**Kick-off: tray-carrying waitress robot for restaurants**

Our customer is a distributor that leases serving equipment to restaurants and maintains it. Restaurants cannot find enough runners between kitchen and tables. They want a friendly waitress figure, blue and white, with lit eyes and a voice, that follows a magnetic floor strip with a loaded tray. We plan 120 a year.

**Duty**
- Carry 10 kg for an 8-hour day and charge overnight. 24 V on board, 55 W average draw.
- Run at 0.5 m/s or more. Stop within 0.5 m from 0.5 m/s if power fails.
- Stop for people, chairs and bags, and never keep pushing against one. Staff need a latching red stop button.
- Level indoor floors, sometimes wet from mopping. Soup and drinks will be spilt on it.

**Size and handling**
- At most 750 mm wide, 1,000 mm long and 1,550 mm high. It must turn on the spot within a 1.4 m circle.
- At most 65 kg, because two people lift it into a van.
- Tray rim between 800 and 1,050 mm high.
- It must not fall when pushed sideways with 70 N at shoulder height. With a full tray, all its wheels must stay down under a 60 N press on the tray's front edge.

**What it must fit**
- Floor strip with a 30 to 50 mm magnetic core, read from 20 to 30 mm above.
- 125 kHz floor cards at the tables.
- The restaurants' serving tray, 476 x 335 mm over its grips.

**Service**
One technician with ordinary hand tools changes a battery, wheel or circuit board on site.

**Cost**
Factory cost of 2,000 euros each, and no more than 20,000 euros of tooling in all.

We are a small metalworking and assembly shop with cutting, forming, machining and welding. Nearby suppliers cover castings, extrusions, most kinds of plastics moulding and printing, rubber, plating, painting and electronics.

## Design

## A tray far ahead of a small base

The tray sets the stability problem. Its middle is 363 mm ahead of the wheel axle and its front edge 559 mm. With the skirt's 332 mm behind, the robot is 891 mm long.

Without ballast I budget 49 kg; it may come nearer 55 kg. I check tipping at 49 kg, which is worse. The estimated centre of mass moves from 11 mm behind the axle when empty to 52 mm ahead with 10 kg on the tray.

| Base | Result |
|---|---|
| Two drive wheels, one front castor | Falls backward when empty |
| Same, axle 100 mm further back | Stands, but falls at a sideways push of 481 x 131 / 995 = 63 N; the tray sweeps 1,402 mm |
| Central axle, castors at both ends | Stands empty and loaded; sweeps 1,217 mm |

I take the third. Four castors carry the figure and two sprung wheels drive it. Trailing, the front castors touch 157 mm ahead of the axle and the rear ones 203 mm behind.

With a full tray but no ballast, the rear pair would carry (579 N x 105 mm − 184 N x 157 mm) / 360 mm = 89 N; at 55 kg it would be 115 N. Lifting it would take 32 N m, or 79 N at the middle of the tray's front edge. An emergency stop takes 52 N x 0.457 m = 24 N m; rolling drag can add 8 N m, which would leave nothing in hand. So a 6 kg steel block, 160 x 120 x 40 mm, lies on the floor plate between the rear castors, 160 mm behind the axle: 6 x 9.81 x 0.317 = 19 N m more, or 51 N m. The rear pair then carries about 141 N, and lifts only at 51 / 0.402 = 127 N on the middle of the tray's front edge.

## Batteries as ballast

Two 12 V, 22 Ah lead-acid blocks stand low, 125 mm behind the axle. A lithium pack might save 8 kg there, but that removes 8 x 9.81 x 0.282 = 22 N m of the 51 N m. With rolling drag, the rear castors would then lift in an emergency stop. Lead-acid is also cheaper, so cost and balance agree.

## Grip without carrying the figure

Each wheel hangs on a trailing arm, 95 mm from pivot to axle, with the spring 183 mm from the pivot. The spring gives 34 N x 183/95 = 66 N at the tyre; the module's weight brings that to about 92 N. On wet tile, with friction near 0.375, two tyres push 69 N.

Rolling at 3% of a 71 kg loaded weight needs 21 N, and accelerating at 0.3 m/s² another 21 N. That is 1.3 N m per wheel. A 25 W gearmotor with a 30:1 head gives 2 N m rated at 100 rpm, or 0.65 m/s on a 125 mm wheel.

The arm stops 1 mm above its running place, so the outer wheel props a heeling figure 200 mm from the middle. In the worst case that wheel carries 700 N. Fitted directly to the gearhead, 50 mm out, it would put 35 N m into a 12 mm shaft: 206 MPa, plus a load on the gearhead's bearings. Instead, two 6201 bearings sit in their own housing. The tyre's middle is only 3 mm beyond the outer bearing's middle, and the gearhead is left with torque and little side load.

## Arms that hold still

Moving arms would add motors and cost but bring no dish closer, so the arms are fixed. If one side takes the full 100 N, its arm sees 100 x 0.368 = 37 N m.

The visible plastic sleeves could carry that stress, but a 57 mm ABS tube with a 2 mm wall is six times as flexible as a 22.2 x 3 mm steel tube, and every glued joint would be loaded. So a bent steel tube runs inside each arm, at 37,000 / 772 = 48 MPa. Both tubes are bolted in a slit bar on a welded four-post mast. The shells carry only what the soft buffers and cushions under the tray pass on.

## A skirt that rolls inward

The skirt is 664 mm across, but its hem opening is 564 mm.

| Skirt process | Verdict |
|---|---|
| Injection moulding | One tool this size would use up the tooling budget |
| Thermoforming | The inward hem traps a one-piece shell; two halves leave a seam |
| Glass-fibre lay-up | Works, but takes hours of handwork per shell |
| Rotational moulding | Seamless and closed, with a simple mould; chosen |

Torso, head and helmet follow the same route. All are moulded shut and then routed open.

| Family | Material | Process and what it asks |
|---|---|---|
| Skirt, torso, head, helmet | PA6, 3.5 mm | Rotational moulding; rounded corners |
| Plinth, hatch, waist ring | ABS, 3 mm | Thermoforming; shapes that release |
| Shoulders, elbows, hands, plinth insert, knob | PA12 | Powder printing; no tool for hollow shapes |
| Arm sleeves | ABS | Sawn tube |
| Plates, strap, bridges, swing arms | Mild steel S235 | Laser cutting, bending where needed |
| Mast posts, arm tubes | Mild steel S235 | Sawing and welding; bending |
| Ballast | Mild steel S235 | Sawing from 120 x 40 flat bar, drilling and tapping |
| Pillars, posts, spacers | 11SMnPb30 | Turning |
| Wheel shafts, pivot pins | C45 | Turning |
| Wheel hubs, bearing housings | 6061-T6 | Turning |
| Sensor holder | Acetal | Laser cutting |
| Light brackets, drip roofs | 5052-H32 | Laser cutting and bending |

## Reading the floor and the lane

Steel near the guide sensor or card reader would disturb them, so both sit on a 5 mm acetal tongue in a bay cut from the floor plate. The guide sensor's underside is 27.8 mm above the floor.

Two sonars under the tray dip 20° into the lane. A third, in the plinth, watches the floor, and an infrared sensor covers its blind zone. The controller also cuts the drives when the push exceeds 55 N for 0.2 s. A lighter push could go on, so contact strips on the tray's front and side edges, the hands, the plinth and the skirt's hem, which stands 52 mm ahead of the plinth, must break the stop circuit at a touch. Their force and sealing have to be tested, and so has the run-on: from full speed the brake's 80 N per m/s may need 71 x 0.65 / 80 = 0.58 m. The model that follows doesn't have the strips, and they hold up its release: their profile, fixing and leads have still to be worked out, and how to keep the push low over such a run-on.

The gearmotors, castors, sensors, display, stop button, steel tray and electrical modules are bought.

## Soup and cables

The torso overhangs the waist ring, and a foam seal inside the ring is squeezed by 30%. Sloping roofs protect the breaker, relay, terminal block, voice module and radio on the deck. The main and driver boards stand upright under their own roof.

Leads rise through grommets in deck and mast. Two more run from the main board to a junction board behind the touch panel, where eyes, arms, switch and stop button plug in.

## Built upward, serviced from behind and below

The order is chassis, mast, plinth, skirt, waist ring, torso, arms, tray, head and helmet. The mast top fits through the skirt's 204 mm waist opening. Batteries go in last, through a rear hatch 410 mm high. The main board, driver boards and fuses are reached there too; wheels, motors and castors come out from below.

## Check against the brief

| Target | Verdict |
|---|---|
| 10 kg load | Arm tube met: 48 MPa, or 92 MPa with 60 N on the tray's front edge as well, against a yield of 235 MPa; the tray's bonded feet are to be tested |
| 8 h at 55 W, 24 V | To be tested: 528 Wh nominal against 440 Wh; little reserve as batteries age, and missed at 80% of capacity, 422 Wh, so larger ones or an earlier change must be settled before release |
| Overnight charge | To be tested: 18.3 Ah at 2 A is over 9 h |
| 0.5 m/s | Met: 0.65 m/s |
| Stop in 0.5 m without power | To be tested: the brake gives 52 N at 0.65 m/s, or 80 N per m/s; 71 x 0.5 / 80 = 0.44 m, ignoring drag |
| Obstacles, push limit | Missed: there is no bumper; the contact strips have still to be worked out and tested |
| Latching stop button | Met, but only at the back |
| Wet floors, spills | Grip and sealing to be tested |
| Width, length, height | Met: 664, 891, 1,386 mm; limits 750, 1,000, 1,550 mm |
| Turning circle | Met: 1,217 mm of 1,400 mm |
| 65 kg | To be weighed: 55 to 61 kg by estimate with the ballast, and the contact strips add to it; grips for the two lifters aren't in the model yet |
| Tray rim height | Met: 923 mm, between 800 and 1,050 mm |
| 70 N sideways | Met by estimate: falls at 540 x 185 / 995 = 100 N; it heels about 1° first |
| 60 N on tray edge | Met by estimate at the edge's middle, 127 N; to be tested at its ends, where the far rear castor keeps 141 / 2 − 60 x 402 / 720 − 60 x 232 / 540 = 11 N, which a slightly uneven floor could take; without the ballast it would lift, and a heavier block has to be worked out for more reserve |
| Strip, cards | Sensor height 27.8 mm as drawn, for 20 to 30 mm; whether castor and plate tolerances keep within the 2.2 mm left has to be worked out; reading to be tested |
| Serving tray | Met: its 476 x 335 mm lie inside the rim's 516 x 363 mm |
| Service by one technician | Missed for a wheel: hand tools are not enough, as it means tipping the robot, so it needs a tilting frame to strap it to, with the batteries out first; that frame and its hold on the shells have still to be designed, which also holds up the release; battery and board changes are to be tested |
| Cost | Not costed, so neither 2,000 euros each nor 20,000 euros for the seven shell moulds is shown; both need suppliers' prices at 120 a year; lead-acid batteries, fixed arms, simple moulds and printed small shells serve it |

Some limits stay open. The robot does not climb ramps or a 5 mm sill, and the distributor has yet to say whether its routes have any. It may not start against a tile edge: at 1 mm, the loaded front castors ask about 313 x 7 / 24 = 91 N, more than the 69 N of wet grip. Larger front castors must be worked out. If the electric brake let go by itself after an emergency stop, the robot would roll on a slope. So the brake stays on, and a button above the main switch frees the motors only while staff hold it. With dead batteries the button does nothing, and the robot can only be pushed slowly against the brake. How fast the braked robot creeps down a slope has to be tested. The castors have only 3 mm of swivel clearance in the floor plate, to be checked against their play.

design.py (build123d, millimetres) builds the pieces and their assembly, and ends with product, the parts list, where each made piece names the folder of its shop programs. Its other words: bodies: what moves as one, the first standing still; joins: how the copies of a body hold; joints: a tree, each at 0 in the pose drawn; stops: copies that meet at the end of a range; rolls: how it runs on the floor; springs: their two ends; cables: drawn only; order: each copy with the way it comes from, and how far; show: about six seconds of the product at work; along: threaded on before the wire is fixed; in_place: wound, tied or threaded where it sits; carries: the load of its use; yearly: how many are made in a year; spec: the ratings, loads, sizes and flows of such a product; drives: what moves each axis; tools: tool points with their payload. Part 1 of 4:

FILE: design.py
"""Tray-carrying waitress robot that follows a magnetic floor strip. It faces -y; its left hand is at +x."""

import functools
import math

from build123d import *


UP, DOWN = (Align.CENTER, Align.CENTER, Align.MIN), (Align.CENTER, Align.CENTER, Align.MAX)
SIDES = (1, -1)  # left, right
PITCH = {3: 0.5, 4: 0.7, 5: 0.8, 6: 1.0, 8: 1.25}
CLEAR = {3: 3.4, 4: 4.5, 5: 5.5, 6: 6.6, 8: 9}
PILOT, SHELL_INSERT, PANEL_INSERT = 2.3, (5, 4), (4, 4)  # hole for tapping screws 2.9 in nylon; heat-set inserts M4 and M3
CLINCH = {3: (4.2, 6.3, 1.5), 6: (8.7, 11, 4)}  # self-clinching nuts: hole, body, height
THICK_PLATE, PLATE, DECK, LIGHT_SHEET, THIN_SHEET = 6.35, 4.76, 3.04, 2.28, 1.52
LEAD_IN = 0.5

# ---------------------------------------------------------------- the figure
WALL = 3.5
FORMED_WALL, PAINT = 3, 0.08
PLINTH_LOW, PLINTH_TOP, PLINTH_R, PLINTH_TOP_R, PLINTH_OPEN_R, PLINTH_WHEEL_WAY = 12, 98, 280, 275.5, 238, (520, 130)
NOTCH_W, NOTCH_TOP, NOTCH_CORNER = 106, 72, 3.5
HEM_Z, WAIST_Z, RING_TOP, TORSO_TOP = 85, 783, 838, 1038
SKIRT = [(355, HEM_Z, 62), (131, WAIST_Z, 6)]  # corners of the section: radius, height, rounding
HEM_OPEN_R, WAIST_OPEN_R, WAIST_SCREW_R, WAIST_SCREWS = 282, 102, 113, 6
GRILLE_Z, GRILLE_HOLE, GRILLE_STEP = 714, 3.2, 7.5
GRILLE_ROWS = [3, 7, 10, 10, 19, 19, 19, 19]  # holes in each half ring, from the middle out
MEMBRANE, MEMBRANE_Z = (140, 80, 0.3), 685  # keeps spills out of the grille
HATCH_Z, HATCH_W, HATCH_TOP_W, HATCH_H, HATCH_LAP, HATCH_CORNER = 380, 280, 200, 410, 17, 25  # hatch to the batteries, fuse and boards
FOAM_LEFT = 0.7  # foam is squeezed by 30%
RING_LOW_R, RING_TOP_R = 130, 133
RING_TAPER = (RING_TOP_R - RING_LOW_R) / (RING_TOP - WAIST_Z)
EAVE_Z, TORSO_LOW, SEAL_Z, SEAL_W, SEAL_T = RING_TOP + 1, 816, 825, 10, 4  # the torso overhangs the ring's rim; its collar carries a foam seal inside the ring
COLLAR_LOW_R, COLLAR_TOP_R, SEAL_R = (RING_LOW_R + (z - WAIST_Z) * RING_TAPER - FORMED_WALL - FOAM_LEFT * SEAL_T for z in (TORSO_LOW, EAVE_Z, SEAL_Z))
TORSO = [(COLLAR_LOW_R, TORSO_LOW, 6), (COLLAR_TOP_R, EAVE_Z, 2), (137, EAVE_Z, 6), (163, 920, 250), (178, 1022, 48), (80, TORSO_TOP, 150)]
TORSO_OPEN_R, TORSO_SLOT = 104, (96, 30)
CONSOLE_Y, CONSOLE_Z, CONSOLE_LEAN, CONSOLE_BUTTON_X, RELEASE_RISE = 126, 958, 10, 88, 30  # controls on the back; the brake's release is above the main switch
PANEL_CUT, PANEL_BEZEL, PANEL_SCREWS = (110, 64), (130, 84), (120, 74)
STOP_HOLE, SWITCH_HOLE, SOCKET_HOLE, SOCKET_Z = 22.3, 19.2, 16.2, 52  # panel holes: 22 mm and 19 mm buttons, GX16
NECK_R, NECK_OPEN_R, NECK_SCREWS = 55, 20, 60
FACE_R, FACE_Z, BROW_Z, HEAD_OPEN_R = 141, 1196, 1249, 112
EYE_W, EYE_H, EYE_Z, EYE_TURN, EYE_GAP = 90, 50, 1183, 26, 0.2
HELMET_R, HELMET_Z, HELMET_LOW, HELMET_LOW_R = 160, 1226, 1096, 116
CHEEK_TOP_Y, CHEEK_LOW_Y = -58, -12
HELMET_TRIM_TILT, HELMET_SCREW_DIP, HELMET_SCREW_TURN = 45, 29, 28
KNOB_D, KNOB_H, KNOB_PEG, KNOB_HOLE, KNOB_TURN, KNOB_RISE = 36, 18, 8, 8.5, 22, 45
ARM_X, SHOULDER_Y, SHOULDER_Z, SHOULDER_R, SHOULDER_NECK_D = 217, 5, 995, 55, 62
SHOULDER_HOLE, SPIGOT_D, SPIGOT_END = 57, 55, 61  # wide and short, so that the ball threads onto the bent arm tube
ARM_LEAN, UPPER_ARM, ELBOW_R, UPPER_D, FORE_D, SLEEVE_WALL = 41, 149, 44, 57.15, 44.45, 2
PRINT_WALL, GLUE_GAP, SADDLE_GAP = 2.2, 0.25, 0.5
SHOULDER_SEAT, ELBOW_SEAT, FORE_SEAT = 38, 24, 17  # from a ball's middle to the end of its sleeve
HAND_Y, HAND_R, HAND_H, HAND_HEEL, HAND_HEEL_R, WRIST, WRIST_SEAT = -468, 47, 50, 58, 33, 104, 92
HAND_SCREWS, HAND_RIBS, HAND_TUBE_END, HAND_WAY, HAND_PLAY, HAND_EDGE = (-8, 42), (14, 64), -24, 14, 0.5, 5
TRAY_Y, TRAY_Z, TRAY_L, TRAY_W, TRAY_H, TRAY_T, TRAY_RIM, TRAY_BEAD = -363, 895, 545, 392, 28, 0.7, 14, 4.5
TRAY_RIB, TRAY_RIB_R, TRAY_RIB_H = (472, 318), 4, 1.2  # pressed round the tray's floor
SERVING_TRAY, SERVING_GRIP = (440, 335, 24), (20, 280, 12)  # its grips: reach, length, rise
CUSHION_T, BUFFER_D, BUFFER_T, BUFFER_Y, HELMET_PAD_T = 4, 14, 6, -225, 8  # foam and rubber
FOOT_D, FOOT_FLANGE, PALM_RIM, HAND_SINK = 12, (25, 2), 12, (10.5, 4)  # the tray's feet and their screws
SONAR, SONAR_X, SONAR_DIP = (40, 20, 18), 145, 20  # they look down the lane, at seats and bags
THUMB, THUMB_WINDOW, TRAY_SOCKET_X, TRAY_SOCKET_D = (50, 20, 18), 28, -137, 8  # a duct on each hand carries its sonar
PALM_Z = TRAY_Z - FOAM_LEFT * CUSHION_T
THUMB_Y, THUMB_Z, THUMB_WEDGE = -484, PALM_Z - THUMB[2] / 2, THUMB[2] * math.tan(math.radians(SONAR_DIP))
FORE_Z = TRAY_Z - BUFFER_T + 0.5 - FORE_D / 2  # the buffers are squeezed
ARM_WAY = Vector(0, -math.sin(math.radians(ARM_LEAN)), -math.cos(math.radians(ARM_LEAN)))
ELBOW_AT = Vector(0, SHOULDER_Y, SHOULDER_Z) + ARM_WAY * UPPER_ARM
ARM_CORNER = (FORE_Z - SHOULDER_Z) / ARM_WAY.Z  # from the shoulder to where the tube turns level
UPPER_SLEEVE = UPPER_ARM - SHOULDER_SEAT - ELBOW_SEAT
FORE_SLEEVE = ELBOW_AT.Y - FORE_SEAT - HAND_Y - WRIST_SEAT

# ---------------------------------------------------------------- chassis and drives
FLOOR_Z, FLOOR_R, DECK_Z, DECK_R, MAST_Z = 18, 270, 140, 232, 370
FLOOR_TOP, DECK_TOP, MAST_LOW = FLOOR_Z + PLATE, DECK_Z + DECK, MAST_Z + PLATE
PILLAR_D, POST_D = 15.875, 12.7
LOWER_PILLARS, UPPER_PILLARS, PLINTH_POSTS = (270, 280), (240, 260), (456, 224)
THREAD_DEPTH = {5: 11, 8: 16}
WHEEL_D, WHEEL_W, TRACK, RIM_D, RIM_BORE, HUB_BOSS_D, WASHER_D = 125, 32, 400, 106, 96, 30, 22
AXLE_Z, MOTOR_X = WHEEL_D / 2, 150
GEARHEAD, GEARHEAD_L, MOTOR_D, MOTOR_L, ENCODER_D, ENCODER_L = 60, 44, 58, 70, 44, 14
MOTOR_PCD, MOTOR_SHAFT_L, SHAFT_D, SHAFT_FLAT = 60, 25, 12, 5  # gearhead face: pilot 32, four M5 on 60
BEARING_D, BEARING_W, SEAT_D, CIRCLIP_GROOVE = 32, 10, 31.99, (33.7, 1.3)  # bearing 6201 and its seat M7; groove of DIN 472 32 x 1.2
HOUSING_D, HOUSING_L, FLANGE_D, FLANGE_T = 44, 56, 72, 6
# Stations along the axle, from the gearhead's face outward
COUPLING_AT, SET_SCREW_AT, COLLAR_AT, BEARING_AT, WEB_AT, KEY_AT, HUB_END = 5, 18, 29, 32, 58, 65, 72
SPACER_AT, TYRE_AT = BEARING_AT + 2 * BEARING_W, TRACK / 2 - MOTOR_X - WHEEL_W / 2
COUPLING_D, COLLAR_D, JOURNAL_D, WHEEL_SEAT_D, SHAFT_END = 22, 17, 12.005, 11.98, HUB_END - 0.5
KEY_W, KEY_L, KEY_FLOOR, KEYWAY_TO = 4, 10, 3.5, 7.8  # DIN 6885 A 4 x 4
PIVOT_Y, PIVOT_D, PIN_D, BUSH_D, BUSH_FLANGE = -95, 10, 9.93, 16, 3
BUMP, DROOP = 0.6, 2.4  # a wheel stands 1 mm under its upper stop, which props the figure sideways, and follows a dip of 4 mm
SWING_X, SWING_EAR_X, SWING_WEB_Y, SWING_H, PLATE_BEND = MOTOR_X + FLANGE_T, 85, -125, 40, 6
BRACKET_GAP = SWING_X + PLATE - SWING_EAR_X + 2 * BUSH_FLANGE + 0.8
BRACKET_X, BRACKET_W, BRACKET_SCREWS = (SWING_X + PLATE + SWING_EAR_X) / 2, 40, (40, 22)
PIN_GRIP, PIN_HEAD, PIN_GROOVE = BRACKET_GAP + 2 * PLATE + 0.6, (15, 3), (8, 1.05)  # groove of DIN 6799 8
SPRING_X, SPRING_Y, SPRING_Z, SPRING_D, SPRING_WIRE, SPRING_COILS, SPRING_FREE = 184, 88, 85, 23, 2.2, 7.5, 62  # 13 N/mm and 92 N at the tyre
TAB_W, TAB_END, STEM_D, CAP_D, CAP_FLANGE = 32, 202, 10, 17, (25, 3)
SPRING_L = DECK_Z - CAP_FLANGE[1] - SPRING_Z
TAB_RISE, TAB_DROP = ((SPRING_Y + d / 2 - PIVOT_Y) * math.tan(math.radians(angle)) for d, angle in ((CAP_D - 2 * LEAD_IN, BUMP), (PILLAR_D, DROOP)))
WHEEL_WELL = (160, 136, 226)  # width, length, middle; open to the rim, so that a wheel comes off from below
# Four castors carry the figure, as far out as they can swivel in the plinth. With the ballast between them and 10 kg on the tray, the rear pair carries 141 N
CASTOR_X, CASTOR_Y, CASTOR_D, CASTOR_H, CASTOR_TRAIL, CASTOR_PLATE, CASTOR_SCREWS, CASTOR_WELL_R = 135, 180, 50, 70, 23, 60, 48, 52
BRIDGE_Y, BRIDGE_GAP, BRIDGE_L, BRIDGE_W, BRIDGE_PAD, BRIDGE_SCREWS = 145, 368, 436, 34, 66, (418, 16)
BRIDGE_TOP = CASTOR_H + PLATE
BALLAST, BALLAST_Y, BALLAST_SCREWS = (160, 120, 40), 160, (110, 70)  # 6 kg between the rear castors
GUIDE, GUIDE_Y, GUIDE_SCREWS = (150, 18, 20), -248, 136
HOLDER_T, HOLDER_Y, HOLDER_W, HOLDER_HEAD_W, HOLDER_R, HOLDER_SCREWS = 5, -100, 120, 160, 272, (90, 36)
HOLDER_TOP = FLOOR_TOP + HOLDER_T
INSERT_R, INSERT_BACK, INSERT_SCREWS, BARREL_D, BARREL_AT = 277, -258.5, (76, -263), 18, (32, 58)
LOW_SONAR_L, LOW_SONAR_BEZEL = 24, (21, 1.5)  # black, and flush with the insert
READER, READER_AT = (80, 56, 18), (0, -204)  # 28 mm clear of steel
BATTERY, BATTERY_Y, BATTERY_LIFT = (77, 181, 167), 125, 43  # case of a 12 V 22 Ah block; it is lifted over the hatch's sill
STRAP_Y, STRAP_W, STRAP_L, STRAP_STUDS, THIN_BEND, KEEPER_H, EAR_ROOT = 155, 44, 208, (190, 24), 2, 22, 15
PAD, PAD_T, PAD_X, LINER, LINER_T = (36, 40), 5, 55, (130, 16), 3  # foam takes up the spread of the cases' sizes
BATTERY_PLAY = FOAM_LEFT * LINER_T
BATTERY_Z = DECK_TOP + THIN_SHEET
STRAP_Z = BATTERY_Z + BATTERY[2] + FOAM_LEFT * PAD_T
UPRIGHT, UPRIGHT_WALL, UPRIGHTS = 19.05, 1.5, 110
WAIST_PLATE_R, WAIST_PLATE_Z, WAIST_WINDOW, SHOULDER_PLATE = 122, WAIST_Z - WALL - PLATE, (56, 66), 144
BAR_D, BAR_WALL, BAR_BORE, BAR_SLIT, BAR_L, ARM_BOLTS, ARM_BOLT_HOLE = 28.575, 3.5, 22.5, 3.175, 190, (18, 40), 6.4
TUBE_D, TUBE_WALL, TUBE_BEND, TUBE_START = 22.225, 3, 44.45, 3
SHOULDER_TOP = SHOULDER_Z - BAR_D / 2
MAST_TOP, FOOT_L = SHOULDER_TOP - THICK_PLATE, TRAY_Z - FORE_Z - TUBE_D / 2
GROMMET_HOLE, GROMMET_BORE = 30, 24
LOOM_Y, NECK_WAY_Y, DECK_WAYS, FOOT_WAYS = -18, -46, [(70, -40), (-70, -40), (0, -205)], [(105, 10), (-105, 10)]
MAST_FOOT = (UPPER_PILLARS[0] + 30, UPPER_PILLARS[1] + 30)
DRIP_Y, DRIP_W, DRIP_LAP, DRIP_REACH, DRIP_SLOPE, DRIP_SCREWS = 30, 110, 13, 80, 15, (-7, 80)  # roofs over the deck's electrics, from the mast foot's edges
MAST_BACK = (UPRIGHTS + UPRIGHT) / 2
BOARD_WALL_W, BOARD_WALL_LOW, ROOF_Z, ROOF_DEEP, JUNCTION_PLATE = 180, 385, 585, 48, (120, 60)

# ---------------------------------------------------------------- electrics
BOARD_T, BOARD_HOLE, STANDOFF_H = 1.6, 3.2, 10
# The main and driver boards stand behind the hatch, the junction board behind the touch panel; on all of them y points down
MAIN_BOARD, MAIN_Z, MAIN_HOLES = (160, 100), 515, [(x, y) for x in (-75, 0, 75) for y in (-45, 45)]
MAIN_SOCKETS = {"supply": (72, 27), "relay": (72, 10), "left encoder": (72, -8), "charge": (58, 42), "left driver": (18, 42), "right driver": (-20, 42),
                "infrared": (-46, 42), "card": (-62, 42), "voice": (-72, 28), "radio": (-72, 9), "right encoder": (-72, -9), "guide": (-72, -28),
                "figure": (-28, -42), "controls": (44, -42), "low sonar": (38, 42)}
DRIVER_BOARD, DRIVER_X, DRIVER_Z, DRIVER_HOLES = (84, 64), 45, 425, [(x, y) for x in (-37, 37) for y in (-27, 27)]
DRIVER_SOCKETS = {"supply": (26, 23), "motor": (-33, 14), "signal": (15, -25)}
JUNCTION_BOARD, JUNCTION_Z, JUNCTION_HOLES = (84, 56), 935, [(x, y) for x in (-37, 37) for y in (-23, 23)]
JUNCTION_SOCKETS = {"right arm": (-22, -17), "eyes": (0, -17), "left arm": (23, -17), "stop": (-32, 0), "panel": (7, 0), "switch": (31, 0),
                    "figure": (-14, 19), "controls": (16, 19)}
EYE_BOARD, EYE_HOLES = (70, 86), [(x, y) for x in (-30, 30) for y in (-38, 38)]
EYE_SOCKETS = {"in": (10, -37), "out": (-10, -37)}
MATRIX, MATRIX_T, EYE_WALL_AT, EYE_WALL_W, HEAD_POST_H, LIGHT_BEND = 32, 8, 100, 74, 80, 2.5
EYE_WAY, EYE_WAY_Y = (46, 76), -7  # the plugs go straight through it into their sockets
EYE_SHELF_Z = TORSO_TOP + WALL + HEAD_POST_H
RAIL_AT, RAIL_L, RAIL_SCREWS, RAIL_DEVICE = (163, 30), 100, 86, (80, 17.5, 62)  # top-hat rail TS 35 x 7.5
VOICE, VOICE_AT, RADIO, RADIO_AT = (56, 36, 18), (-165, 10), (44, 22, 12), (-165, 56)
SPEAKER_CUT, SPEAKER_SCREWS, SPEAKER_DROP, SPEAKER_W = 73, 63, 92, 86
SPEAKER_FOLD_Y, SPEAKER_FIX = -112, (50, -85)
TRAY_SENSOR, TRAY_SENSOR_X = (40, 30, 6), -60
FUSE_HOLDER = (44, 16, 20)


# ---------------------------------------------------------------- shared geometry
def grid(size, at=(0, 0)):
    """The four corners of a screw pattern."""
    return [(at[0] + sx * size[0] / 2, at[1] + sy * size[1] / 2) for sx in SIDES for sy in SIDES]


def way(turn, rise):
    """Unit vector that is turned from straight ahead toward the left, and raised."""
    a, b = math.radians(turn), math.radians(rise)
    return Vector(math.sin(a) * math.cos(b), -math.cos(a) * math.cos(b), math.sin(b))


def facing(origin, normal):
    """A plane with a level x axis."""
    return Plane(origin, x_dir=Vector(0, 0, 1).cross(Vector(normal)).normalized(), z_dir=normal)


def turned(corners, wall=0):
    """A body of revolution about z from its rounded corners; with a wall, the room inside it."""
    with BuildPart() as body:
        with BuildSketch(Plane.XZ) as section:
            Polygon(*[(r, z) for r, z, _ in corners], *[(-r, z) for r, z, _ in corners[::-1]], align=None)
            for r, z, radius in corners:
                if radius:
                    fillet([v for v in section.vertices() if math.hypot(abs(v.X) - r, v.Y - z) < 1e-6], radius)
            if wall:
                offset(amount=-wall)
            split(bisect_by=Plane.YZ)
        revolve(axis=Axis.Z)
    return body.part


def lathe_part(outline):
    """A solid of revolution about z from a closed outline of (radius, z)."""
    with BuildPart() as body:
        with BuildSketch(Plane.XZ):
            Polygon(*outline, align=None)
        revolve(axis=Axis.Z)
    return body.part


def folded(points, thickness, radius):
    """Section of a bent strip, from the corners of its middle line."""
    with BuildSketch() as section:
        with BuildLine():
            FilletPolyline(*points, radius=radius + thickness / 2)
        trace(line_width=thickness)
    return section.sketch


def blind_thread(d):
    """The room of a blind tapped hole, from z = 0 down."""
    core, depth = (d - PITCH[d]) / 2, THREAD_DEPTH[d]
    drilled = depth + 3 * PITCH[d]
    return lathe_part([(0, 0), (d / 2 + LEAD_IN, 0), (d / 2, -LEAD_IN), (d / 2, -depth), (core, -depth), (core, -drilled), (0, -drilled - 0.6 * core)])


def through(points, d):
    """Round openings in the sketch that is being drawn."""
    with BuildSketch() as holes:
        with Locations(*points):
            Circle(d / 2)
    return holes.sketch


def bore(plane, d, depth):
    """The room of a hole along a plane's normal, reaching as far to either side."""
    return Solid.make_cylinder(d / 2, 2 * depth, plane.offset(-depth))


# ---------------------------------------------------------------- plinth, skirt and waist
SKIRT_SLOPE = math.degrees(math.atan((SKIRT[0][0] - SKIRT[1][0]) / (WAIST_Z - HEM_Z)))
PLINTH_DRAFT = math.degrees(math.atan((PLINTH_R - PLINTH_TOP_R) / (PLINTH_TOP - PLINTH_LOW)))
WAIST_HOLES = [(WAIST_SCREW_R * math.cos(2 * math.pi * k / WAIST_SCREWS), WAIST_SCREW_R * math.sin(2 * math.pi * k / WAIST_SCREWS)) for k in range(WAIST_SCREWS)]
NOTCH_PLANE = facing((0, -PLINTH_R, 0), (0, -1, 0))
SOCKET_PLANE = facing((0, PLINTH_R - (SOCKET_Z - PLINTH_LOW) * math.tan(math.radians(PLINTH_DRAFT)), SOCKET_Z), way(180, PLINTH_DRAFT))


def on_skirt(x, z, back=False):
    """The plane that touches the skirt's cone at x and z."""
    r = SKIRT[0][0] - (z - HEM_Z) * math.tan(math.radians(SKIRT_SLOPE))
    turn = math.degrees(math.asin(x / r))
    turn = 180 - turn if back else turn
    return facing(way(turn, 0) * r + Vector(0, 0, z), way(turn, SKIRT_SLOPE))


GRILLE = [on_skirt(GRILLE_STEP * (row + 1) * math.cos(math.pi * k / (count - 1)),
                   GRILLE_Z - GRILLE_STEP * (row + 1) * math.sin(math.pi * k / (count - 1)) * math.cos(math.radians(SKIRT_SLOPE)))
          for row, count in enumerate(GRILLE_ROWS) for k in range(count)]
HATCH_TAPER = (HATCH_W - HATCH_TOP_W) / HATCH_H
HATCH_SCREWS = [on_skirt(s * (HATCH_W + HATCH_LAP - HATCH_TAPER * up) / 2, HATCH_Z + (up - HATCH_H / 2) * math.cos(math.radians(SKIRT_SLOPE)), back=True)
                for s in SIDES for up in (HATCH_CORNER, HATCH_H / 2 - HATCH_CORNER / 2, HATCH_H - 2 * HATCH_CORNER)]
MEMBRANE_PLANE = on_skirt(0, MEMBRANE_Z)
HATCH_PLANE = on_skirt(0, HATCH_Z, back=True)
HATCH_HOLES = [Plane(HATCH_PLANE.location.inverse() * p.location) for p in HATCH_SCREWS]


def drafted_cup(low, top, rounding, beyond):
    """Corners of a formed cup that is closed at top and runs on past its rim at low; both are (radius, z)."""
    f = 1 + beyond / abs(top[1] - low[1])
    return [(top[0] + (low[0] - top[0]) * f, top[1] + (low[1] - top[1]) * f, 0), (*top, rounding)][::1 if top[1] > low[1] else -1]


def plinth_body(wall=0):
    return turned(drafted_cup((PLINTH_R, PLINTH_LOW), (PLINTH_TOP_R, PLINTH_TOP), 7, 15), wall)


def notch_outline(gap=0):
    with BuildSketch() as outline:
        with Locations((0, NOTCH_TOP / 2)):
            RectangleRounded(NOTCH_W - 2 * gap, NOTCH_TOP - 2 * gap, NOTCH_CORNER - gap)
    return outline.sketch


def plinth_opening():
    """Passes over the deck, and leaves room to draw the wheels off their shafts."""
    with BuildSketch() as opening:
        Circle(PLINTH_OPEN_R)
        RectangleRounded(*PLINTH_WHEEL_WAY, 12)
        fillet([v for v in opening.vertices() if abs(math.hypot(v.X, v.Y) - PLINTH_OPEN_R) < 1e-6 and abs(v.Y) > 1], 8)
    return opening.sketch


def make_plinth():
    with BuildPart() as plinth:
        add(plinth_body())
        add(plinth_body(FORMED_WALL), mode=Mode.SUBTRACT)
        split(bisect_by=Plane.XY.offset(PLINTH_LOW))
        with BuildSketch():
            add(plinth_opening())
        extrude(amount=2 * PLINTH_TOP, mode=Mode.SUBTRACT)
        with BuildSketch(NOTCH_PLANE):
            add(notch_outline())
        extrude(amount=-20, mode=Mode.SUBTRACT)
        with Locations(*grid(PLINTH_POSTS)):
            Hole(CLEAR[5] / 2)
        add(bore(SOCKET_PLANE, SOCKET_HOLE, 8), mode=Mode.SUBTRACT)  # charging socket
    return plinth.part


def hatch_outline(lap=0):
    """It narrows upward with the skirt."""
    with BuildSketch() as outline:
        Trapezoid(HATCH_W, HATCH_H, math.degrees(math.atan2(2, HATCH_TAPER)))
        fillet(outline.vertices(), HATCH_CORNER)
        if lap:
            offset(amount=lap)
    return outline.sketch


def skirt_body(wall=0):
    return turned(SKIRT, wall)


def make_skirt():
    with BuildPart() as skirt:
        add(skirt_body())
        add(skirt_body(WALL), mode=Mode.SUBTRACT)
        Cylinder(HEM_OPEN_R, HEM_Z + 20, align=UP, mode=Mode.SUBTRACT)
        with BuildSketch(Plane.XY.offset(WAIST_Z)):
            Circle(WAIST_OPEN_R)
            add(through(WAIST_HOLES, CLEAR[4]))
        extrude(amount=-2 * WALL, mode=Mode.SUBTRACT)
        with BuildSketch(HATCH_PLANE):
            add(hatch_outline())
        extrude(amount=-HATCH_W / 4, mode=Mode.SUBTRACT)
        add([bore(p, GRILLE_HOLE, 6) for p in GRILLE] + [bore(p, SHELL_INSERT[0], 6) for p in HATCH_SCREWS], mode=Mode.SUBTRACT)
    return skirt.part


def skirt_cone(grow=0):
    """The skirt's cone, run out straight at both ends."""
    slope = math.radians(SKIRT_SLOPE)
    return turned([(SKIRT[0][0] + grow / math.cos(slope) - (z - HEM_Z) * math.tan(slope), z, 0) for z in (HEM_Z, WAIST_Z)])


def hatch_cone(grow=0):
    """That cone as the hatch sees it."""
    return skirt_cone(grow).moved(HATCH_PLANE.location.inverse())


def make_grille_membrane():
    with BuildPart() as membrane:
        add(skirt_cone(-WALL))
        add(skirt_cone(-WALL - MEMBRANE[2]), mode=Mode.SUBTRACT)
        with BuildSketch(MEMBRANE_PLANE):
            RectangleRounded(*MEMBRANE[:2], 10)
        extrude(amount=-MEMBRANE[0] / 4, mode=Mode.INTERSECT)
    return membrane.part


def make_hatch():
    with BuildPart() as hatch:
        add(hatch_cone(FORMED_WALL))
        add(hatch_cone(), mode=Mode.SUBTRACT)
        with BuildSketch():
            add(hatch_outline(HATCH_LAP))
        extrude(amount=HATCH_W / 4, both=True, mode=Mode.INTERSECT)
        add([bore(p, CLEAR[4], 6) for p in HATCH_HOLES], mode=Mode.SUBTRACT)
    return hatch.part


def waist_ring_body(wall=0):
    return turned(drafted_cup((RING_TOP_R, RING_TOP), (RING_LOW_R, WAIST_Z), 6.5, 15), wall)


def make_waist_ring():
    """Clamps the skirt to the mast and takes the torso's collar."""
    with BuildPart() as ring:
        add(waist_ring_body())
        add(waist_ring_body(FORMED_WALL), mode=Mode.SUBTRACT)
        split(bisect_by=Plane.XY.offset(RING_TOP), keep=Keep.BOTTOM)
        with BuildSketch(Plane.XY.offset(WAIST_Z)):
            Circle(WAIST_OPEN_R)
            add(through(WAIST_HOLES, CLEAR[4]))
        extrude(amount=2 * FORMED_WALL, mode=Mode.SUBTRACT)
    return ring.part


# ---------------------------------------------------------------- torso
CONSOLE = facing((0, CONSOLE_Y, CONSOLE_Z), way(180, CONSOLE_LEAN))
STOP_PLANE, SWITCH_PLANE = (Plane(CONSOLE.location * Pos(s * CONSOLE_BUTTON_X, 5)) for s in SIDES)
RELEASE_PLANE = Plane(SWITCH_PLANE.location * Pos(0, RELEASE_RISE))
SHOULDER_PLANES = [facing((s * 168, SHOULDER_Y, SHOULDER_Z), (s, 0, 0)) for s in SIDES]
NECK_HOLES = grid((NECK_SCREWS, NECK_SCREWS))


@functools.cache
def torso_body(wall=0):
    with BuildPart() as body:
        add(turned(TORSO, wall))
        split(bisect_by=CONSOLE.offset(-wall), keep=Keep.BOTTOM)
        fillet(body.faces().filter_by(CONSOLE).edges(), 7 - wall)
    return body.part


def make_torso():
    with BuildPart() as torso:
        add(torso_body())
        add(torso_body(WALL), mode=Mode.SUBTRACT)
        Cylinder(TORSO_OPEN_R, RING_TOP, align=UP, mode=Mode.SUBTRACT)
        with BuildSketch(Plane.XY.offset(TORSO_TOP)):
            with Locations((0, SHOULDER_Y)):
                SlotOverall(*TORSO_SLOT)  # lets a key reach the arm bolts
            add(through(NECK_HOLES, CLEAR[5]))
        extrude(amount=-2 * WALL, mode=Mode.SUBTRACT)
        with BuildSketch(CONSOLE):
            RectangleRounded(*PANEL_CUT, 5)
            add(through(grid(PANEL_SCREWS), PANEL_INSERT[0]))
        extrude(amount=-2 * WALL, mode=Mode.SUBTRACT)
        add([bore(STOP_PLANE, STOP_HOLE, 6), bore(SWITCH_PLANE, SWITCH_HOLE, 6), bore(RELEASE_PLANE, SWITCH_HOLE, 6), *(bore(p, SHOULDER_HOLE, 30) for p in SHOULDER_PLANES)], mode=Mode.SUBTRACT)
    return torso.part


def make_waist_seal():
    """Stuck round the torso's collar; the ring's taper squeezes it as the torso is lowered."""
    top_r = SEAL_R + SEAL_W * RING_TAPER
    return lathe_part([(SEAL_R, SEAL_Z), (SEAL_R + SEAL_T, SEAL_Z), (top_r + SEAL_T, SEAL_Z + SEAL_W), (top_r, SEAL_Z + SEAL_W)])


# ---------------------------------------------------------------- head
EYE_RISE = math.degrees(math.asin((EYE_Z - FACE_Z) / FACE_R))
EYE_PLANES = [facing((0, 0, FACE_Z), way(s * EYE_TURN, EYE_RISE)) for s in SIDES]
NAPE_ARC_R = ((HELMET_Z - HELMET_LOW) ** 2 + (HELMET_R - HELMET_LOW_R) ** 2) / (2 * (HELMET_R - HELMET_LOW_R))
HELMET_SCREWS = [facing(Vector(0, 0, HELMET_Z) + way(t, 0) * (HELMET_R - NAPE_ARC_R) + way(t, -HELMET_SCREW_DIP) * NAPE_ARC_R, way(t, -HELMET_SCREW_DIP))
                 for t in (180 - HELMET_SCREW_TURN, 180 + HELMET_SCREW_TURN)]
HEAD_INSERTS = [p.offset(FACE_R - (p.origin - Vector(0, 0, FACE_Z)).length - 0.1) for p in HELMET_SCREWS]
KNOB_PLANE = facing(Vector(0, 0, HELMET_Z) + way(90 + KNOB_TURN, KNOB_RISE) * HELMET_R, way(90 + KNOB_TURN, KNOB_RISE))
HELMET_TRIM = facing((0, 0, HELMET_Z), way(0, -HELMET_TRIM_TILT))


@functools.cache
def head_body(wall=0):
    """Face ball and neck; the helmet covers its flat top."""
    with BuildPart() as body:
        with BuildSketch(Plane.XZ) as section:
            with Locations((0, FACE_Z)):
                Circle(FACE_R)
            with Locations((0, TORSO_TOP)):
                Rectangle(2 * NECK_R, FACE_Z - TORSO_TOP, align=(Align.CENTER, Align.MIN))
            with Locations((0, BROW_Z)):
                Rectangle(3 * FACE_R, FACE_R, align=(Align.CENTER, Align.MIN), mode=Mode.SUBTRACT)
            fillet([v for v in section.vertices() if abs(abs(v.X) - NECK_R) < 1e-6 or abs(v.Y - BROW_Z) < 1e-6], 6)
            if wall:
                offset(amount=-wall)
            split(bisect_by=Plane.YZ)
        revolve(axis=Axis.Z)
    return body.part


def eye_outline(gap=0):
    """An oval of twelve arcs."""
    a, b = EYE_W / 2 - gap, EYE_H / 2 - gap
    point = lambda k: (a * math.cos(math.pi * k / 12), b * math.sin(math.pi * k / 12))
    with BuildSketch() as oval:
        with BuildLine():
            for k in range(-1, 23, 2):
                ThreePointArc(point(k), point(k + 1), point(k + 2))
        make_face()
    return oval.sketch


def make_head():
    with BuildPart() as head:
        add(head_body())
        add(head_body(WALL), mode=Mode.SUBTRACT)
        add(bore(Plane.XY.offset(BROW_Z), 2 * HEAD_OPEN_R, 6), mode=Mode.SUBTRACT)
        with BuildSketch(Plane.XY.offset(TORSO_TOP)):
            Circle(NECK_OPEN_R)
            add(through(NECK_HOLES, CLEAR[5]))
        extrude(amount=2 * WALL, mode=Mode.SUBTRACT)
        with BuildSketch(*EYE_PLANES):
            add(eye_outline())
        extrude(amount=FACE_R + 5, mode=Mode.SUBTRACT)
        add([bore(p, SHELL_INSERT[0], 20) for p in HELMET_SCREWS], mode=Mode.SUBTRACT)
    return head.part


def make_eye_window():
    """Flush with the face; z runs outward from the middle of the face ball."""
    with BuildPart() as window:
        Sphere(FACE_R, rotation=(0, 90, 0))
        Sphere(FACE_R - FORMED_WALL, rotation=(0, 90, 0), mode=Mode.SUBTRACT)
        with BuildSketch():
            add(eye_outline(EYE_GAP))
        extrude(amount=FACE_R + 5, mode=Mode.INTERSECT)
    return window.part


def face_opening(grow=0):
    """What the helmet leaves free: all below the brow that lies ahead of the cheek edges, and all below the nape."""
    lean = (CHEEK_LOW_Y - CHEEK_TOP_Y) / (BROW_Z - HELMET_LOW)
    cheek = lambda z: CHEEK_TOP_Y + (BROW_Z - z) * lean + grow * math.hypot(1, lean)
    far, brow, nape = HELMET_R + 20, BROW_Z + grow, HELMET_LOW + grow
    with BuildPart() as room:
        with BuildSketch(Plane.YZ) as side:
            Polygon((-far, nape - 100), (far, nape - 100), (far, nape), (cheek(nape), nape), (cheek(brow), brow), (-far, brow), align=None)
            fillet([v for v in side.vertices() if abs(v.X - cheek(brow)) < 1e-6], 4 + grow)
            fillet([v for v in side.vertices() if abs(v.X - cheek(nape)) < 1e-6], 12 - grow)
        extrude(amount=far, both=True)
    return room.part


@functools.cache
def helmet_body(wall=0):
    with BuildPart() as body:
        with BuildSketch(Plane.XZ):
            with BuildLine():
                crown = CenterArc((0, HELMET_Z), HELMET_R - wall, 0, 90)
                nape = CenterArc((HELMET_R - NAPE_ARC_R, HELMET_Z), NAPE_ARC_R - wall, 0, -50)
                Polyline(crown @ 1, (0, (nape @ 1).Y), nape @ 1)
            make_face()
        revolve(axis=Axis.Z)
        add(face_opening(wall), mode=Mode.SUBTRACT)
        fillet(body.edges(Select.NEW), 6 - wall)
    return body.part


# The edge of the helmet's turned-in lip, on its left half: brow, cheek and nape. It clears the face ball, so that the helmet slides on from behind
HELMET_LIP = [(0, -118, BROW_Z), (100, -71, BROW_Z), (118, -68, BROW_Z), (136, -66, BROW_Z), (142.5, -44, 1203), (138.5, -32, 1162),
              (127, -23, 1131), (106, -12, HELMET_LOW), (104, 18, HELMET_LOW), (92, 52, HELMET_LOW), (0, 106, HELMET_LOW)]


def helmet_lip():
    """The lip's edge as it is seen along the trimming direction."""
    half = [tuple(HELMET_TRIM.to_local_coords(Vector(p)))[:2] for p in HELMET_LIP]
    ring = [*half[1:], *[(-x, y) for x, y in half[-2::-1]], half[1]]
    with BuildSketch() as opening:
        with BuildLine():
            for k in range(0, len(ring) - 1, 2):
                ThreePointArc(*ring[k:k + 3])
        make_face()
        fillet([v for v in opening.vertices() if abs(abs(v.X) - half[3][0]) < 1e-6], 5)
    return opening.sketch


def make_helmet():
    with BuildPart() as trim:
        with BuildSketch(HELMET_TRIM):
            add(helmet_lip())
        extrude(amount=2 * HELMET_R, both=True)
        add(face_opening(WALL + 1), mode=Mode.INTERSECT)
    with BuildPart() as helmet:
        add(helmet_body())
        add(helmet_body(WALL), mode=Mode.SUBTRACT)
        add(trim.part, mode=Mode.SUBTRACT)
        add([bore(KNOB_PLANE, KNOB_HOLE, 6), *(bore(p, CLEAR[4], 6) for p in HELMET_SCREWS)], mode=Mode.SUBTRACT)
    return helmet.part


def make_helmet_knob():
    with BuildPart() as knob:
        with Locations((0, 0, KNOB_H - KNOB_D / 2)):
            Sphere(KNOB_D / 2)
        with Locations((0, 0, -HELMET_R)):
            Sphere(HELMET_R, rotation=(0, 90, 0), mode=Mode.SUBTRACT)
        with Locations((0, 0, -WALL - 2)):
            Cylinder(KNOB_PEG / 2, 10, align=UP)
        chamfer(knob.edges().group_by(Axis.Z)[0], LEAD_IN)
    return knob.part


def make_scarf():
    """A rolled neckerchief with its knot and two ends."""
    ends = [[(-22, -84, 1051, 14, 10), (-45, -108, 1046, 18, 9), (-66, -128, 1036, 15, 8), (-84, -143, 1021, 10, 6), (-93, -150, 1004, 4, 3)],
            [(-8, -86, 1049, 12, 9), (22, -94, 1045, 15, 8), (54, -92, 1044, 17, 9), (80, -84, 1045, 18, 12), (100, -74, 1037, 7, 4)]]
    with BuildPart() as scarf:
        with BuildSketch(Plane.XZ):
            for r, z, wide, high in ((66, 1046, 15, 8.2), (63, 1055, 13, 7), (61, 1063, 13, 6)):
                with Locations((r, z)):
                    Ellipse(wide, high)
        revolve(axis=Axis.Z)
        with Locations(Location((-18, -82, 1054), (0, 70, -25))):
            Torus(9, 7.5)  # the knot
        for rows in ends:
            spine = [Vector(r[:3]) for r in rows]
            for k, row in enumerate(rows):
                with BuildSketch(facing(spine[k], spine[min(k + 1, len(rows) - 1)] - spine[max(k - 1, 0)])):
                    Ellipse(*row[3:])
            loft()
        add([head_body(), torso_body()], mode=Mode.SUBTRACT)
    return scarf.part


# ---------------------------------------------------------------- arms and tray
def socket(ball, plane, d):
    """A glue socket for a sleeve, with a shoulder to stop on; the plane is the sleeve's end."""
    collar = Solid.make_cylinder(d / 2 + PRINT_WALL, 60, plane.offset(-PRINT_WALL)) & ball
    rooms = [Solid.make_cylinder(d / 2 + GLUE_GAP, 60, plane), Solid.make_cylinder(d / 2 - SLEEVE_WALL, 60, plane.offset(-PRINT_WALL - 0.5))]
    return collar, rooms


@functools.cache
def make_left_shoulder():
    inward = Plane((0, 0, 0), z_dir=(-1, 0, 0))
    with BuildPart() as shoulder:
        Sphere(SHOULDER_R)
        collar, rooms = socket(shoulder.part, Plane(ARM_WAY * SHOULDER_SEAT, z_dir=ARM_WAY), UPPER_D)
        with BuildSketch(inward):
            Circle(SHOULDER_NECK_D / 2)
        extrude(amount=SHOULDER_R + 22)
        add(torso_body(-SADDLE_GAP).moved(Pos(-ARM_X, -SHOULDER_Y, -SHOULDER_Z)), mode=Mode.SUBTRACT)
        with BuildSketch(inward):
            Circle(SPIGOT_D / 2)  # spigot in the torso's wall
        extrude(amount=SPIGOT_END)
        with BuildPart(mode=Mode.SUBTRACT):
            Sphere(SHOULDER_R - PRINT_WALL)
            with Locations((12 - SHOULDER_R, 0, 0)):
                Box(SHOULDER_R, 3 * SHOULDER_R, 3 * SHOULDER_R, align=(Align.MAX, Align.CENTER, Align.CENTER), mode=Mode.SUBTRACT)
            add(collar, mode=Mode.SUBTRACT)
        add([*rooms, Solid.make_cylinder(SPIGOT_D / 2 - PRINT_WALL, 2 * SHOULDER_R, inward)], mode=Mode.SUBTRACT)
    return shoulder.part


def make_right_shoulder():
    with BuildPart() as shoulder:
        add(make_left_shoulder())
        mirror(about=Plane.YZ, mode=Mode.REPLACE)
    return shoulder.part


def make_elbow():
    with BuildPart() as elbow:
        Sphere(ELBOW_R, rotation=(0, 90, 0))
        upper, upper_rooms = socket(elbow.part, Plane(-ARM_WAY * ELBOW_SEAT, z_dir=-ARM_WAY), UPPER_D)
        fore, fore_rooms = socket(elbow.part, Plane((0, -FORE_SEAT, FORE_Z - ELBOW_AT.Z), z_dir=(0, -1, 0)), FORE_D)
        with BuildPart(mode=Mode.SUBTRACT):
            Sphere(ELBOW_R - PRINT_WALL, rotation=(0, 90, 0))
            add([upper, fore], mode=Mode.SUBTRACT)
        add(upper_rooms + fore_rooms, mode=Mode.SUBTRACT)
    return elbow.part


def tube(d, wall, length):
    with BuildPart() as piece:
        with BuildSketch():
            Circle(d / 2)
            Circle(d / 2 - wall, mode=Mode.SUBTRACT)
        extrude(amount=length)
    return piece.part


def make_upper_arm():
    return tube(UPPER_D, SLEEVE_WALL, UPPER_SLEEVE)


def make_forearm():
    return tube(FORE_D, SLEEVE_WALL, FORE_SLEEVE)


def palm(inset=0):
    """The hand seen from above: a round palm that narrows to the heel."""
    lean = math.asin((HAND_R - HAND_HEEL_R) / HAND_HEEL)
    with BuildSketch() as outline:
        with BuildLine():
            front = CenterArc((0, 0), HAND_R - inset, 180 - math.degrees(lean), 180 + 2 * math.degrees(lean))
            heel = CenterArc((0, HAND_HEEL), HAND_HEEL_R - inset, math.degrees(lean), 180 - 2 * math.degrees(lean))
            Line(front @ 1, heel @ 0)
            Line(heel @ 1, front @ 0)
        make_face()
    return outline.sketch


@functools.cache
def make_left_hand():
    axis = FORE_Z - PALM_Z
    along = lambda y: Plane((0, y, axis), x_dir=(1, 0, 0), z_dir=(0, 1, 0))
    sonar = Vector(SONAR_X - ARM_X, THUMB_Y - HAND_Y, THUMB_Z - PALM_Z)
    thumb = sonar + Vector((THUMB[0] - SONAR[0]) / 2 + 2, THUMB[1] / 2, 0)
    with BuildPart() as hand:
        extrude(palm(), amount=HAND_H, dir=(0, 0, -1))
        fillet(hand.edges().group_by(Axis.Z)[0], HAND_EDGE)
        with Locations(thumb):
            Box(*THUMB)
        with BuildSketch(Plane.YZ.offset(thumb.X)):
            Polygon((sonar.Y, -THUMB[2]), (sonar.Y, 0), (sonar.Y - THUMB_WEDGE, 0), align=None)  # the sonar's sloping seat
        extrude(amount=THUMB[0] / 2, both=True)
        with BuildSketch(along(HAND_RIBS[1])):
            Circle(FORE_D / 2 + PRINT_WALL)  # wrist
        extrude(amount=WRIST - HAND_RIBS[1])
        with BuildPart(mode=Mode.SUBTRACT) as room:
            with BuildSketch(Plane.XY.offset(-PRINT_WALL)):
                add(palm(PRINT_WALL))
            extrude(amount=2 * PRINT_WALL - HAND_H)
            fillet(room.edges().group_by(Axis.Z)[0], HAND_EDGE - PRINT_WALL)
            with Locations(thumb + Vector(PRINT_WALL, 0, 0)):
                Box(THUMB[0], THUMB[1] - 2 * PRINT_WALL, THUMB[2] - 2 * PRINT_WALL)
            with Locations(sonar):
                Box(THUMB_WINDOW, THUMB[1], THUMB[2] - 2 * PRINT_WALL)  # for the sonar's plug
            with BuildSketch():
                add(palm(PALM_RIM))  # open under the tray
            extrude(amount=-PRINT_WALL)
            with Locations(*[(0, y, 0) for y in HAND_RIBS]):
                Box(2 * HAND_R, 4, HAND_H, align=DOWN, mode=Mode.SUBTRACT)  # ribs that lie on the tube
            with Locations(*[(0, y, axis - TUBE_D / 2 + 1) for y in HAND_SCREWS]):
                Cylinder(8, HAND_H, align=DOWN, mode=Mode.SUBTRACT)
        with BuildSketch(along(HAND_TUBE_END - 4)):
            with Locations((0, -HAND_PLAY / 2)):  # the screws draw the hand's bosses up against the tube
                Circle((TUBE_D + HAND_PLAY) / 2)
        extrude(amount=WRIST, mode=Mode.SUBTRACT)
        with BuildSketch(along(HAND_RIBS[0] - 3)):
            add(through([(s * 11, -13) for s in SIDES], HAND_WAY))  # ways through the ribs, which pass the lead's plug
        extrude(amount=HAND_RIBS[1] - HAND_RIBS[0] + 6, mode=Mode.SUBTRACT)
        add([Solid.make_cylinder(FORE_D / 2 + GLUE_GAP, 20, along(WRIST_SEAT)), Solid.make_cylinder(FORE_D / 2 - SLEEVE_WALL, 30, along(HAND_RIBS[1] + 4))], mode=Mode.SUBTRACT)
        with Locations(*[Location((0, y, -HAND_H), (180, 0, 0)) for y in HAND_SCREWS]):
            CounterBoreHole(CLEAR[5] / 2, HAND_SINK[0] / 2, HAND_SINK[1], HAND_H / 2)
    return hand.part


TRAY_SOCKET = facing((TRAY_SOCKET_X, THUMB_Y + THUMB[1], THUMB_Z), (0, 1, 0))


def make_right_hand():
    with BuildPart() as hand:
        add(make_left_hand())
        mirror(about=Plane.YZ, mode=Mode.REPLACE)
        add(bore(TRAY_SOCKET, TRAY_SOCKET_D + GLUE_GAP, 2 * PRINT_WALL).moved(Pos(ARM_X, -HAND_Y, -PALM_Z)), mode=Mode.SUBTRACT)
    return hand.part


def make_cushion():
    """Keeps spills out of the hand."""
    with BuildPart() as cushion:
        with BuildSketch():
            add(palm(2))
            add(palm(PALM_RIM), mode=Mode.SUBTRACT)
        extrude(amount=CUSHION_T)
    return cushion.part


FOOT_OUTSIDE = [(FOOT_D / 2 - LEAD_IN, FOOT_L), (FOOT_D / 2, FOOT_L - LEAD_IN), (FOOT_D / 2, FOOT_FLANGE[1]), (FOOT_FLANGE[0] / 2, FOOT_FLANGE[1]), (FOOT_FLANGE[0] / 2, 0)]


def make_tray_foot():
    """Bonded under the tray; it stands on the arm tube, and one screw draws hand, tube and foot together."""
    with BuildPart() as foot:
        add(lathe_part(with_core(FOOT_OUTSIDE)))
        with Locations((0, 0, FOOT_L)):
            add(blind_thread(5), mode=Mode.SUBTRACT)
    return foot.part


def make_buffer():
    return tube(BUFFER_D, (BUFFER_D - 6) / 2, BUFFER_T)


def make_helmet_pad():
    return tube(BUFFER_D + 8, BUFFER_D / 2, HELMET_PAD_T)


def arm_tube_holes(side):
    """Middle and size of each upright hole."""
    return [((side * x, SHOULDER_Y, SHOULDER_Z), ARM_BOLT_HOLE) for x in ARM_BOLTS] + [((side * ARM_X, HAND_Y + y, FORE_Z), CLEAR[5]) for y in HAND_SCREWS]


@functools.cache
def make_left_arm_tube():
    shoulder = Vector(ARM_X, SHOULDER_Y, SHOULDER_Z)
    start = Vector(TUBE_START, SHOULDER_Y, SHOULDER_Z)
    with BuildPart() as arm:
        with BuildLine() as path:
            FilletPolyline(start, shoulder, shoulder + ARM_WAY * ARM_CORNER, (ARM_X, HAND_Y + HAND_TUBE_END, FORE_Z), radius=TUBE_BEND)
        with BuildSketch(Plane(start, z_dir=(1, 0, 0))):
            Circle(TUBE_D / 2)
            Circle(TUBE_D / 2 - TUBE_WALL, mode=Mode.SUBTRACT)
        sweep(path=path.line)
        chamfer([face.outer_wire().edge() for face in arm.faces().filter_by(GeomType.PLANE)], LEAD_IN)
        add([bore(Plane(at), d, TUBE_D) for at, d in arm_tube_holes(1)], mode=Mode.SUBTRACT)
    return arm.part


def make_right_arm_tube():
    with BuildPart() as arm:
        add(make_left_arm_tube())
        mirror(about=Plane.YZ, mode=Mode.REPLACE)
    return arm.part


def dish(length, width, height, rim, wall, corner, slope):
    """A shallow drawn tray with a flat rim, standing on z = 0."""
    with BuildPart() as pan:
        with BuildSketch(Plane.XY.offset(height - wall)):
            RectangleRounded(length, width, corner)
        extrude(amount=wall)
        for inset, mode in ((0, Mode.ADD), (wall, Mode.SUBTRACT)):
            with BuildPart(mode=mode) as bowl:
                with BuildSketch(Plane.XY.offset(height)):
                    RectangleRounded(length - 2 * (rim + inset), width - 2 * (rim + inset), corner - rim / 2 - inset)
                extrude(amount=inset - height, taper=slope)
                fillet(bowl.edges().group_by(Axis.Z)[0], 8 - inset)
    return pan.part


def make_tray():
    with BuildPart() as tray:
        add(dish(TRAY_L - TRAY_BEAD, TRAY_W - TRAY_BEAD, TRAY_H - 0.3, TRAY_RIM - TRAY_BEAD / 2, TRAY_T, 38, 20))
        with BuildSketch(Plane.XY.offset(TRAY_H - TRAY_BEAD / 2), mode=Mode.PRIVATE) as edge:
            RectangleRounded(TRAY_L - TRAY_BEAD, TRAY_W - TRAY_BEAD, 38)
        with BuildSketch(Plane.XZ):
            with Locations(((TRAY_L - TRAY_BEAD) / 2, TRAY_H - TRAY_BEAD / 2)):
                Circle(TRAY_BEAD / 2)  # rolled edge
        sweep(path=edge.sketch.face().outer_wire())
        with BuildSketch(mode=Mode.PRIVATE) as rib:
            RectangleRounded(*TRAY_RIB, 20)
        for radius, mode in ((TRAY_RIB_R + TRAY_T, Mode.ADD), (TRAY_RIB_R, Mode.SUBTRACT)):
            with BuildSketch(Plane.XZ):
                with Locations((TRAY_RIB[0] / 2, TRAY_RIB_H - TRAY_RIB_R)):
                    Circle(radius)
                split(bisect_by=Plane.ZX)
            sweep(path=rib.sketch.face().outer_wire(), mode=mode)
    return tray.part


def make_serving_tray():
    (length, _, height), (reach, grip, rise), wall = SERVING_TRAY, SERVING_GRIP, 2
    root = length / 2 - wall
    with BuildPart() as flare:
        with BuildSketch(Plane.XZ):
            Polygon((root, height - wall), (root + reach, height + rise - wall), (root + reach, height + rise), (root, height), align=None)
        extrude(amount=grip / 2, both=True)
        with BuildSketch() as plan:
            Polygon((root, -grip / 2), (root + reach, reach - grip / 2), (root + reach, grip / 2 - reach), (root, grip / 2), align=None)
            fillet(plan.vertices().group_by(Axis.X)[-1], reach)
        extrude(amount=height + rise, mode=Mode.INTERSECT)
    with BuildPart() as tray:
        add(dish(*SERVING_TRAY, 8, wall, 26, 25))
        with PolarLocations(0, 2):
            add(flare.part)
    return tray.part


# ---------------------------------------------------------------- chassis plates
def ears(size, at):
    """The two screws of a boxed module."""
    return [(at[0] + s * (size[0] / 2 + 5), at[1]) for s in SIDES]


def toward_hatch(x, z):
    """The plane of a board's standoffs, on a plate behind the mast."""
    return Plane((x, MAST_BACK + LIGHT_SHEET, z), x_dir=(1, 0, 0), z_dir=(0, 1, 0))


MAIN_SEAT, DRIVER_SEATS, JUNCTION_SEAT = toward_hatch(0, MAIN_Z), [toward_hatch(s * DRIVER_X, DRIVER_Z) for s in SIDES], toward_hatch(0, JUNCTION_Z)
WALL_SEATS = [(MAIN_SEAT, MAIN_HOLES), *((seat, DRIVER_HOLES) for seat in DRIVER_SEATS)]
CASTORS_AT = [(sx * CASTOR_X, -sy * CASTOR_Y) for sy in SIDES for sx in SIDES]  # front left and right, rear left and right
PILLARS_AT = sorted(grid(LOWER_PILLARS), key=lambda p: p[1])
SPRINGS_AT = [(s * SPRING_X, SPRING_Y) for s in SIDES]

BRACKET_HOLES = [p for s in SIDES for p in grid(BRACKET_SCREWS, (s * BRACKET_X, PIVOT_Y))]
BRIDGE_HOLES = [p for s in SIDES for p in grid(BRIDGE_SCREWS, (0, -s * BRIDGE_Y))]
HOLDER_HOLES = grid(HOLDER_SCREWS, (0, HOLDER_Y))
BALLAST_HOLES = grid(BALLAST_SCREWS, (0, BALLAST_Y))
GUIDE_HOLES = [(s * GUIDE_SCREWS / 2, GUIDE_Y) for s in SIDES]
INSERT_HOLES = [(s * INSERT_SCREWS[0] / 2, INSERT_SCREWS[1]) for s in SIDES]
RAIL_HOLES = [(RAIL_AT[0], RAIL_AT[1] + s * RAIL_SCREWS / 2) for s in SIDES]
MODULE_HOLES = ears(VOICE, VOICE_AT) + ears(RADIO, RADIO_AT)
STRAP_HOLES, FUSE_HOLES = grid(STRAP_STUDS, (0, STRAP_Y)), ears(FUSE_HOLDER, (0, STRAP_Y))
SPEAKER_HOLES = [(s * SPEAKER_FIX[0] / 2, SPEAKER_FIX[1]) for s in SIDES]
ARM_BOLTS_AT = [(s * x, SHOULDER_Y) for s in SIDES for x in ARM_BOLTS]
UPRIGHTS_AT = grid((UPRIGHTS, UPRIGHTS))
DRIP_HOLES = grid((MAST_FOOT[0] + 2 * DRIP_SCREWS[0], DRIP_SCREWS[1]), (0, DRIP_Y))


def make_floor_plate():
    left, right, *rear = (Vector(p) for p in CASTORS_AT)
    with BuildSketch() as bay:  # for the front castors; it keeps steel away from the guide sensor and the card reader
        Polygon(left, right, 2 * right, 2 * left, align=None)
        offset(amount=CASTOR_WELL_R)
    with BuildPart() as plate:
        with BuildSketch() as outline:
            Circle(FLOOR_R)
            add(bay.sketch, mode=Mode.SUBTRACT)
            for castor in rear:
                SlotCenterPoint(1.5 * castor, castor, 2 * CASTOR_WELL_R, mode=Mode.SUBTRACT)
            with Locations(*[(s * WHEEL_WELL[2], 0) for s in SIDES]):
                RectangleRounded(*WHEEL_WELL[:2], 8, mode=Mode.SUBTRACT)
            fillet([v for v in outline.vertices() if abs(math.hypot(v.X, v.Y) - FLOOR_R) < 1e-6], 4)
            RectangleRounded(220, 80, 15, mode=Mode.SUBTRACT)  # air for the motors, and their way out
            for points, d in ((grid(PLINTH_POSTS) + SPRINGS_AT + BALLAST_HOLES, CLEAR[5]), (BRIDGE_HOLES, 5), (BRACKET_HOLES + HOLDER_HOLES, 4)):
                add(through(points, d), mode=Mode.SUBTRACT)
        extrude(amount=PLATE)
    return plate.part


def make_deck():
    with BuildPart() as deck:
        with BuildSketch():
            Circle(DECK_R)
            for points, d in ((grid(LOWER_PILLARS) + grid(UPPER_PILLARS), CLEAR[8]), (SPRINGS_AT, CLEAR[5]), (DECK_WAYS, GROMMET_HOLE),
                              (STRAP_HOLES, 5), (MODULE_HOLES + RAIL_HOLES, 3)):
                add(through(points, d), mode=Mode.SUBTRACT)
        extrude(amount=DECK)
    return deck.part


def make_mast_foot():
    with BuildPart() as foot:
        with BuildSketch() as outline:
            RectangleRounded(*MAST_FOOT, 15)
            with Locations(*[(0, s * (UPPER_PILLARS[1] / 2 + 15)) for s in SIDES]):
                Rectangle(150, 110, mode=Mode.SUBTRACT)  # room to lift the batteries
            fillet([v for v in outline.vertices() if abs(abs(v.X) - 75) < 1e-6], 12)
            for points, d in ((grid(UPPER_PILLARS), CLEAR[8]), (UPRIGHTS_AT, 6), (FOOT_WAYS, GROMMET_HOLE), (DRIP_HOLES, 3)):
                add(through(points, d), mode=Mode.SUBTRACT)
        extrude(amount=PLATE)
    return foot.part


def make_drip_roof():
    """Laps under the mast foot's edge, which lies on its origin, and sheds drips beyond the rail devices or the modules."""
    z, fold = -THIN_SHEET / 2, 6
    with BuildPart() as roof:
        with BuildSketch(Plane.XZ):
            add(folded([(-DRIP_LAP, z), (fold, z), (DRIP_REACH, z - (DRIP_REACH - fold) * math.tan(math.radians(DRIP_SLOPE)))], THIN_SHEET, THIN_BEND))
        extrude(amount=DRIP_W / 2, both=True)
        ends = roof.edges().filter_by(lambda e: abs(e.length - THIN_SHEET) < 1e-6).group_by(Axis.X)
        fillet(ends[0] + ends[-1], 4)
        with Locations(*[(DRIP_SCREWS[0], s * DRIP_SCREWS[1] / 2) for s in SIDES]):
            Hole(CLEAR[3] / 2)
    return roof.part


def make_upright():
    with BuildPart() as upright:
        with BuildSketch():
            RectangleRounded(UPRIGHT, UPRIGHT, 2 * UPRIGHT_WALL)
            RectangleRounded(UPRIGHT - 2 * UPRIGHT_WALL, UPRIGHT - 2 * UPRIGHT_WALL, UPRIGHT_WALL, mode=Mode.SUBTRACT)
        extrude(amount=MAST_TOP - MAST_LOW)
    return upright.part


def make_waist_plate():
    with BuildPart() as plate:
        with BuildSketch():
            Circle(WAIST_PLATE_R)
            with Locations(*UPRIGHTS_AT):
                RectangleRounded(UPRIGHT + 0.3, UPRIGHT + 0.3, 2, mode=Mode.SUBTRACT)
            with PolarLocations(WAIST_WINDOW[1], 2):
                Circle(WAIST_WINDOW[0] / 2, mode=Mode.SUBTRACT)
            for points, d in ((WAIST_HOLES + SPEAKER_HOLES, 4), ([(0, LOOM_Y)], GROMMET_HOLE)):
                add(through(points, d), mode=Mode.SUBTRACT)
        extrude(amount=PLATE)
    return plate.part


def make_board_wall():
    """Carries the main and driver boards upright behind the hatch, under a roof that sheds drips."""
    y, z = MAST_BACK + LIGHT_SHEET / 2, ROOF_Z + LIGHT_SHEET / 2
    with BuildPart() as wall:
        with BuildSketch(Plane.YZ):
            add(folded([(y, BOARD_WALL_LOW), (y, z), (MAST_BACK + ROOF_DEEP, z)], LIGHT_SHEET, LIGHT_BEND))
        extrude(amount=BOARD_WALL_W / 2, both=True)
        fillet(wall.edges().filter_by(Axis.Z).group_by(Axis.Y)[-1] + wall.edges().filter_by(Axis.Y).group_by(Axis.Z)[0], 5)
        for seat, holes in WALL_SEATS:
            with BuildSketch(seat):
                add(through(holes, 3))
            extrude(amount=-LIGHT_SHEET, mode=Mode.SUBTRACT)
    return wall.part


def make_junction_plate():
    with BuildPart() as plate:
        with BuildSketch():
            RectangleRounded(*JUNCTION_PLATE, 4)
            add(through(JUNCTION_HOLES, 3), mode=Mode.SUBTRACT)
        extrude(amount=LIGHT_SHEET)
    return plate.part


def make_shoulder_plate():
    with BuildPart() as plate:
        with BuildSketch():
            RectangleRounded(SHOULDER_PLATE, SHOULDER_PLATE, 12)
            for points, d in ((ARM_BOLTS_AT, 6), (NECK_HOLES, CLEAR[5]), ([(0, NECK_WAY_Y)], GROMMET_HOLE)):
                add(through(points, d), mode=Mode.SUBTRACT)
        extrude(amount=THICK_PLATE)
    return plate.part
